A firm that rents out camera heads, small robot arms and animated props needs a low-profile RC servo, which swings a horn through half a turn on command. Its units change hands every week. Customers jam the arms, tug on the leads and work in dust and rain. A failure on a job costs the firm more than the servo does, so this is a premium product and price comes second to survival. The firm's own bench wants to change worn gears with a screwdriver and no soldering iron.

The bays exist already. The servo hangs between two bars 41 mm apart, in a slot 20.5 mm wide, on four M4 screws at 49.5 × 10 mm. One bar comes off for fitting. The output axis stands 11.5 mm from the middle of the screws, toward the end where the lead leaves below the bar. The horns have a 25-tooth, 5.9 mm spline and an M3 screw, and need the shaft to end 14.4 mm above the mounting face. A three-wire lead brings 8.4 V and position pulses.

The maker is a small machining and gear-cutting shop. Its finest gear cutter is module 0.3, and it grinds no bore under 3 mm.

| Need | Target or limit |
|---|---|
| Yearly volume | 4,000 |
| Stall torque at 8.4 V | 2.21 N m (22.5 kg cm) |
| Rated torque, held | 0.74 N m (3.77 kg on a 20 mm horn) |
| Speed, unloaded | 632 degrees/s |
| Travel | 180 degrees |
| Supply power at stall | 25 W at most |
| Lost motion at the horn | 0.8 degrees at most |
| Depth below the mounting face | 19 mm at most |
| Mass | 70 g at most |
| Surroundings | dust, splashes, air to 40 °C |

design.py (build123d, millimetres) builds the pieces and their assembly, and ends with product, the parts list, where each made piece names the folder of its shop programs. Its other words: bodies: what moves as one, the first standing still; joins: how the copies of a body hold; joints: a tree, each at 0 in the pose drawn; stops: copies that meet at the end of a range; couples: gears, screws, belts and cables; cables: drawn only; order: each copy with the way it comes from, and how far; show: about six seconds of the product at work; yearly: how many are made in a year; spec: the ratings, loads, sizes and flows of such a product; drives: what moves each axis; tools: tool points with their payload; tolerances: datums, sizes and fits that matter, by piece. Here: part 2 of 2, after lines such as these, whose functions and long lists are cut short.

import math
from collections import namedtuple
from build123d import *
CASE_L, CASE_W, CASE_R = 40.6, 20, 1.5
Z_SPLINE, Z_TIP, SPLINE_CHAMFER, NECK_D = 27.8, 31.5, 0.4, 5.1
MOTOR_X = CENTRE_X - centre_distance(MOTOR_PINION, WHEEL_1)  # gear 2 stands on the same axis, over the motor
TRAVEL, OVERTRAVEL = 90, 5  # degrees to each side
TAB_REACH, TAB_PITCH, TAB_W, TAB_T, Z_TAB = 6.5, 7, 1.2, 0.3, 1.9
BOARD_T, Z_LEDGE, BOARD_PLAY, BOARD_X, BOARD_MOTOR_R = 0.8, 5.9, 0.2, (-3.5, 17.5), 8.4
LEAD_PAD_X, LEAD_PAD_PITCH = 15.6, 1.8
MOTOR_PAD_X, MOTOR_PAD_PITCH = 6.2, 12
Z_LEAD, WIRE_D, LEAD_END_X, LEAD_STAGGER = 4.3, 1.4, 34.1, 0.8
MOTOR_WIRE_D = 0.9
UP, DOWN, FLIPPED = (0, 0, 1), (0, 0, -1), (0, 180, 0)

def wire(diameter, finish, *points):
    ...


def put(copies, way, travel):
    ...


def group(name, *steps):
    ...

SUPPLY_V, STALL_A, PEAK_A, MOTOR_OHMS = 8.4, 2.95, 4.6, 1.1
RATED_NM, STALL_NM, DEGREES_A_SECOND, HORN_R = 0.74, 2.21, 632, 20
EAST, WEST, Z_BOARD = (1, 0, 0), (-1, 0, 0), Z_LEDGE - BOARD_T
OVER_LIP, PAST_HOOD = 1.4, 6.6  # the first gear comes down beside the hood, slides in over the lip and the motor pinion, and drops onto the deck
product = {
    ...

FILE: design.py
    # Rails: VBAT, 8.4 V (4 to 12 V), 2.95 A at most, from the host through the lead's middle wire to J1.2, back from J1.1;
    #        polymer tantalum C5 damps the lead's ringing, from the bridge and when it is plugged in live;
    #        +3V3, 10 mA, from regulator U2, for controller U1, current amplifier U5 and the sensors.
    # Command: pulses of 500 to 2500 us on the lead's third wire, J1.3, to U1.
    # Motor: H-bridge Q1 to Q4, every gate driven both ways by U3 or U4 (80 kHz, 0.4 us dead time), from J2 by two 26 AWG
    #        wires to the brush cap's tabs.
    # Sensors, all to U1's converter: the potentiometer, by its legs in J3; current, by shunt R9, a Kelvin pair and U5;
    #        VBAT, by R10 and R11; the motor can's temperature, by thermistor R12, which lies beside it in silicone.
    # Protection, in U1's firmware: at any supply voltage, 2.95 A in the lead and 4.6 A in the winding at most. A stall gets
    #        that for 1.5 s (the winding gains 62 K), then the rated 1.55 A, and is cut after 8 s; the bridge then shorts the motor. Under any load the current
    #        folds back when the can reaches 80 C, or the winding, worked out from current and can, 120 C.
    # There is no brake, fuse or stop line: the host fuses and cuts VBAT.
    "cables": [
        # Only a stub of the 22 AWG ribbon lead
        *[wire(WIRE_D, "#e4e4e4 plastic", ([LEAD_END_X + k * LEAD_STAGGER, k * WIRE_D, Z_LEAD], WEST), ([BOARD_X[1], k * WIRE_D, Z_LEAD], WEST),
               ([LEAD_PAD_X, k * (WIRE_D + LEAD_PAD_PITCH) / 2, Z_BOARD - WIRE_D / 2], WEST)) for k in (-1, 0, 1)],
        *[wire(MOTOR_WIRE_D, colour, ([MOTOR_X + TAB_REACH - TAB_W / 2, k * TAB_PITCH / 2, Z_TAB + MOTOR_WIRE_D / 2], EAST),
               ([MOTOR_PAD_X, k * MOTOR_PAD_PITCH / 2, Z_BOARD - MOTOR_WIRE_D / 2], EAST)) for k, colour in ((-1, "blue plastic"), (1, "red plastic"))],
    ],
    # The lead is threaded through the grommet and soldered before the board goes in; the other joints are soldered in place, on
    # the cover's side. The motor goes in with heat-sink paste round its can. Teeth, pin, journals and rings are greased, and all
    # eight screws get threadlocker
    "order": [
        {"put": ["Middle case-1"]},
        put(["Pin bush-3"], UP, 5),
        group("motor", {"put": ["Motor-1", "Motor rotor-1"]}, put(["Motor pinion-1"], UP, 5)),
        put(["@motor"], DOWN, 18),
        put(["Small screw-1", "Small screw-2"], UP, 12),
        put(["Potentiometer-1", "Potentiometer shaft-1"], DOWN, 22),
        put(["Small screw-3", "Small screw-4"], DOWN, 12),
        put(["Control board-1"], DOWN, 8),
        put(["Grommet-1"], DOWN, 8),
        group("first gear", {"put": ["First pinion-1"]}, put(["First wheel-1"], DOWN, 4)),
        {"put": ["@first gear"], "path": [[0, 0, OVER_LIP], [0, -PAST_HOOD, 0], [0, 0, 6]]},
        put(["Centre pin-1"], UP, 12),
        group("second gear", {"put": ["Second wheel-1"]}, put(["Second pinion-1"], UP, 5)),
        put(["@second gear"], UP, 12),
        group("output", {"put": ["Output gear-1"]}, put(["Bearing inner ring-1", "Bearing outer ring-1"], DOWN, 5)),
        put(["@output"], UP, 12),
        group("third gear", {"put": ["Third pinion-1"]}, put(["Gear sleeve-1"], DOWN, 8), put(["Third wheel-1"], UP, 5)),
        put(["@third gear"], UP, 16),
        put(["Seam ring-2"], UP, 19),
        group("top", {"put": ["Top case-1"]}, put(["Shaft ring-1"], DOWN, 15), put(["Bearing inner ring-2", "Bearing outer ring-2"], DOWN, 15), put(["Pin bush-1", "Pin bush-2"], DOWN, 15)),
        put(["@top"], UP, 20),
        group("cover", {"put": ["Bottom cover-1"]}, put(["Insulator-1"], UP, 5), put(["Seam ring-1"], UP, 4)),
        put(["@cover"], DOWN, 8),
        put([f"Case screw-{n}" for n in (1, 2, 3, 4)], DOWN, 22),
    ],
    "show": [
        {"move": {"output": TRAVEL}, "seconds": 1.2},
        {"move": {"output": -TRAVEL}, "seconds": 2.2},
        {"move": {"output": TRAVEL / 3}, "seconds": 1.6},
        {"move": {"output": 0}, "seconds": 1},
    ],
    # The watts are those of a stall, 1.5 s at most. Holding the rated torque takes 3.5 W, which leave by case and ears
    "spec": {
        "size": [None, CASE_W, Z_TIP], "grams": 60.6, "volts": SUPPLY_V, "watts": round(SUPPLY_V * STALL_A),
        "mates": [["Output gear-1", "M3"]],
        "loads": [{"joint": "output", "newton_metres": STALL_NM}],
    },
}
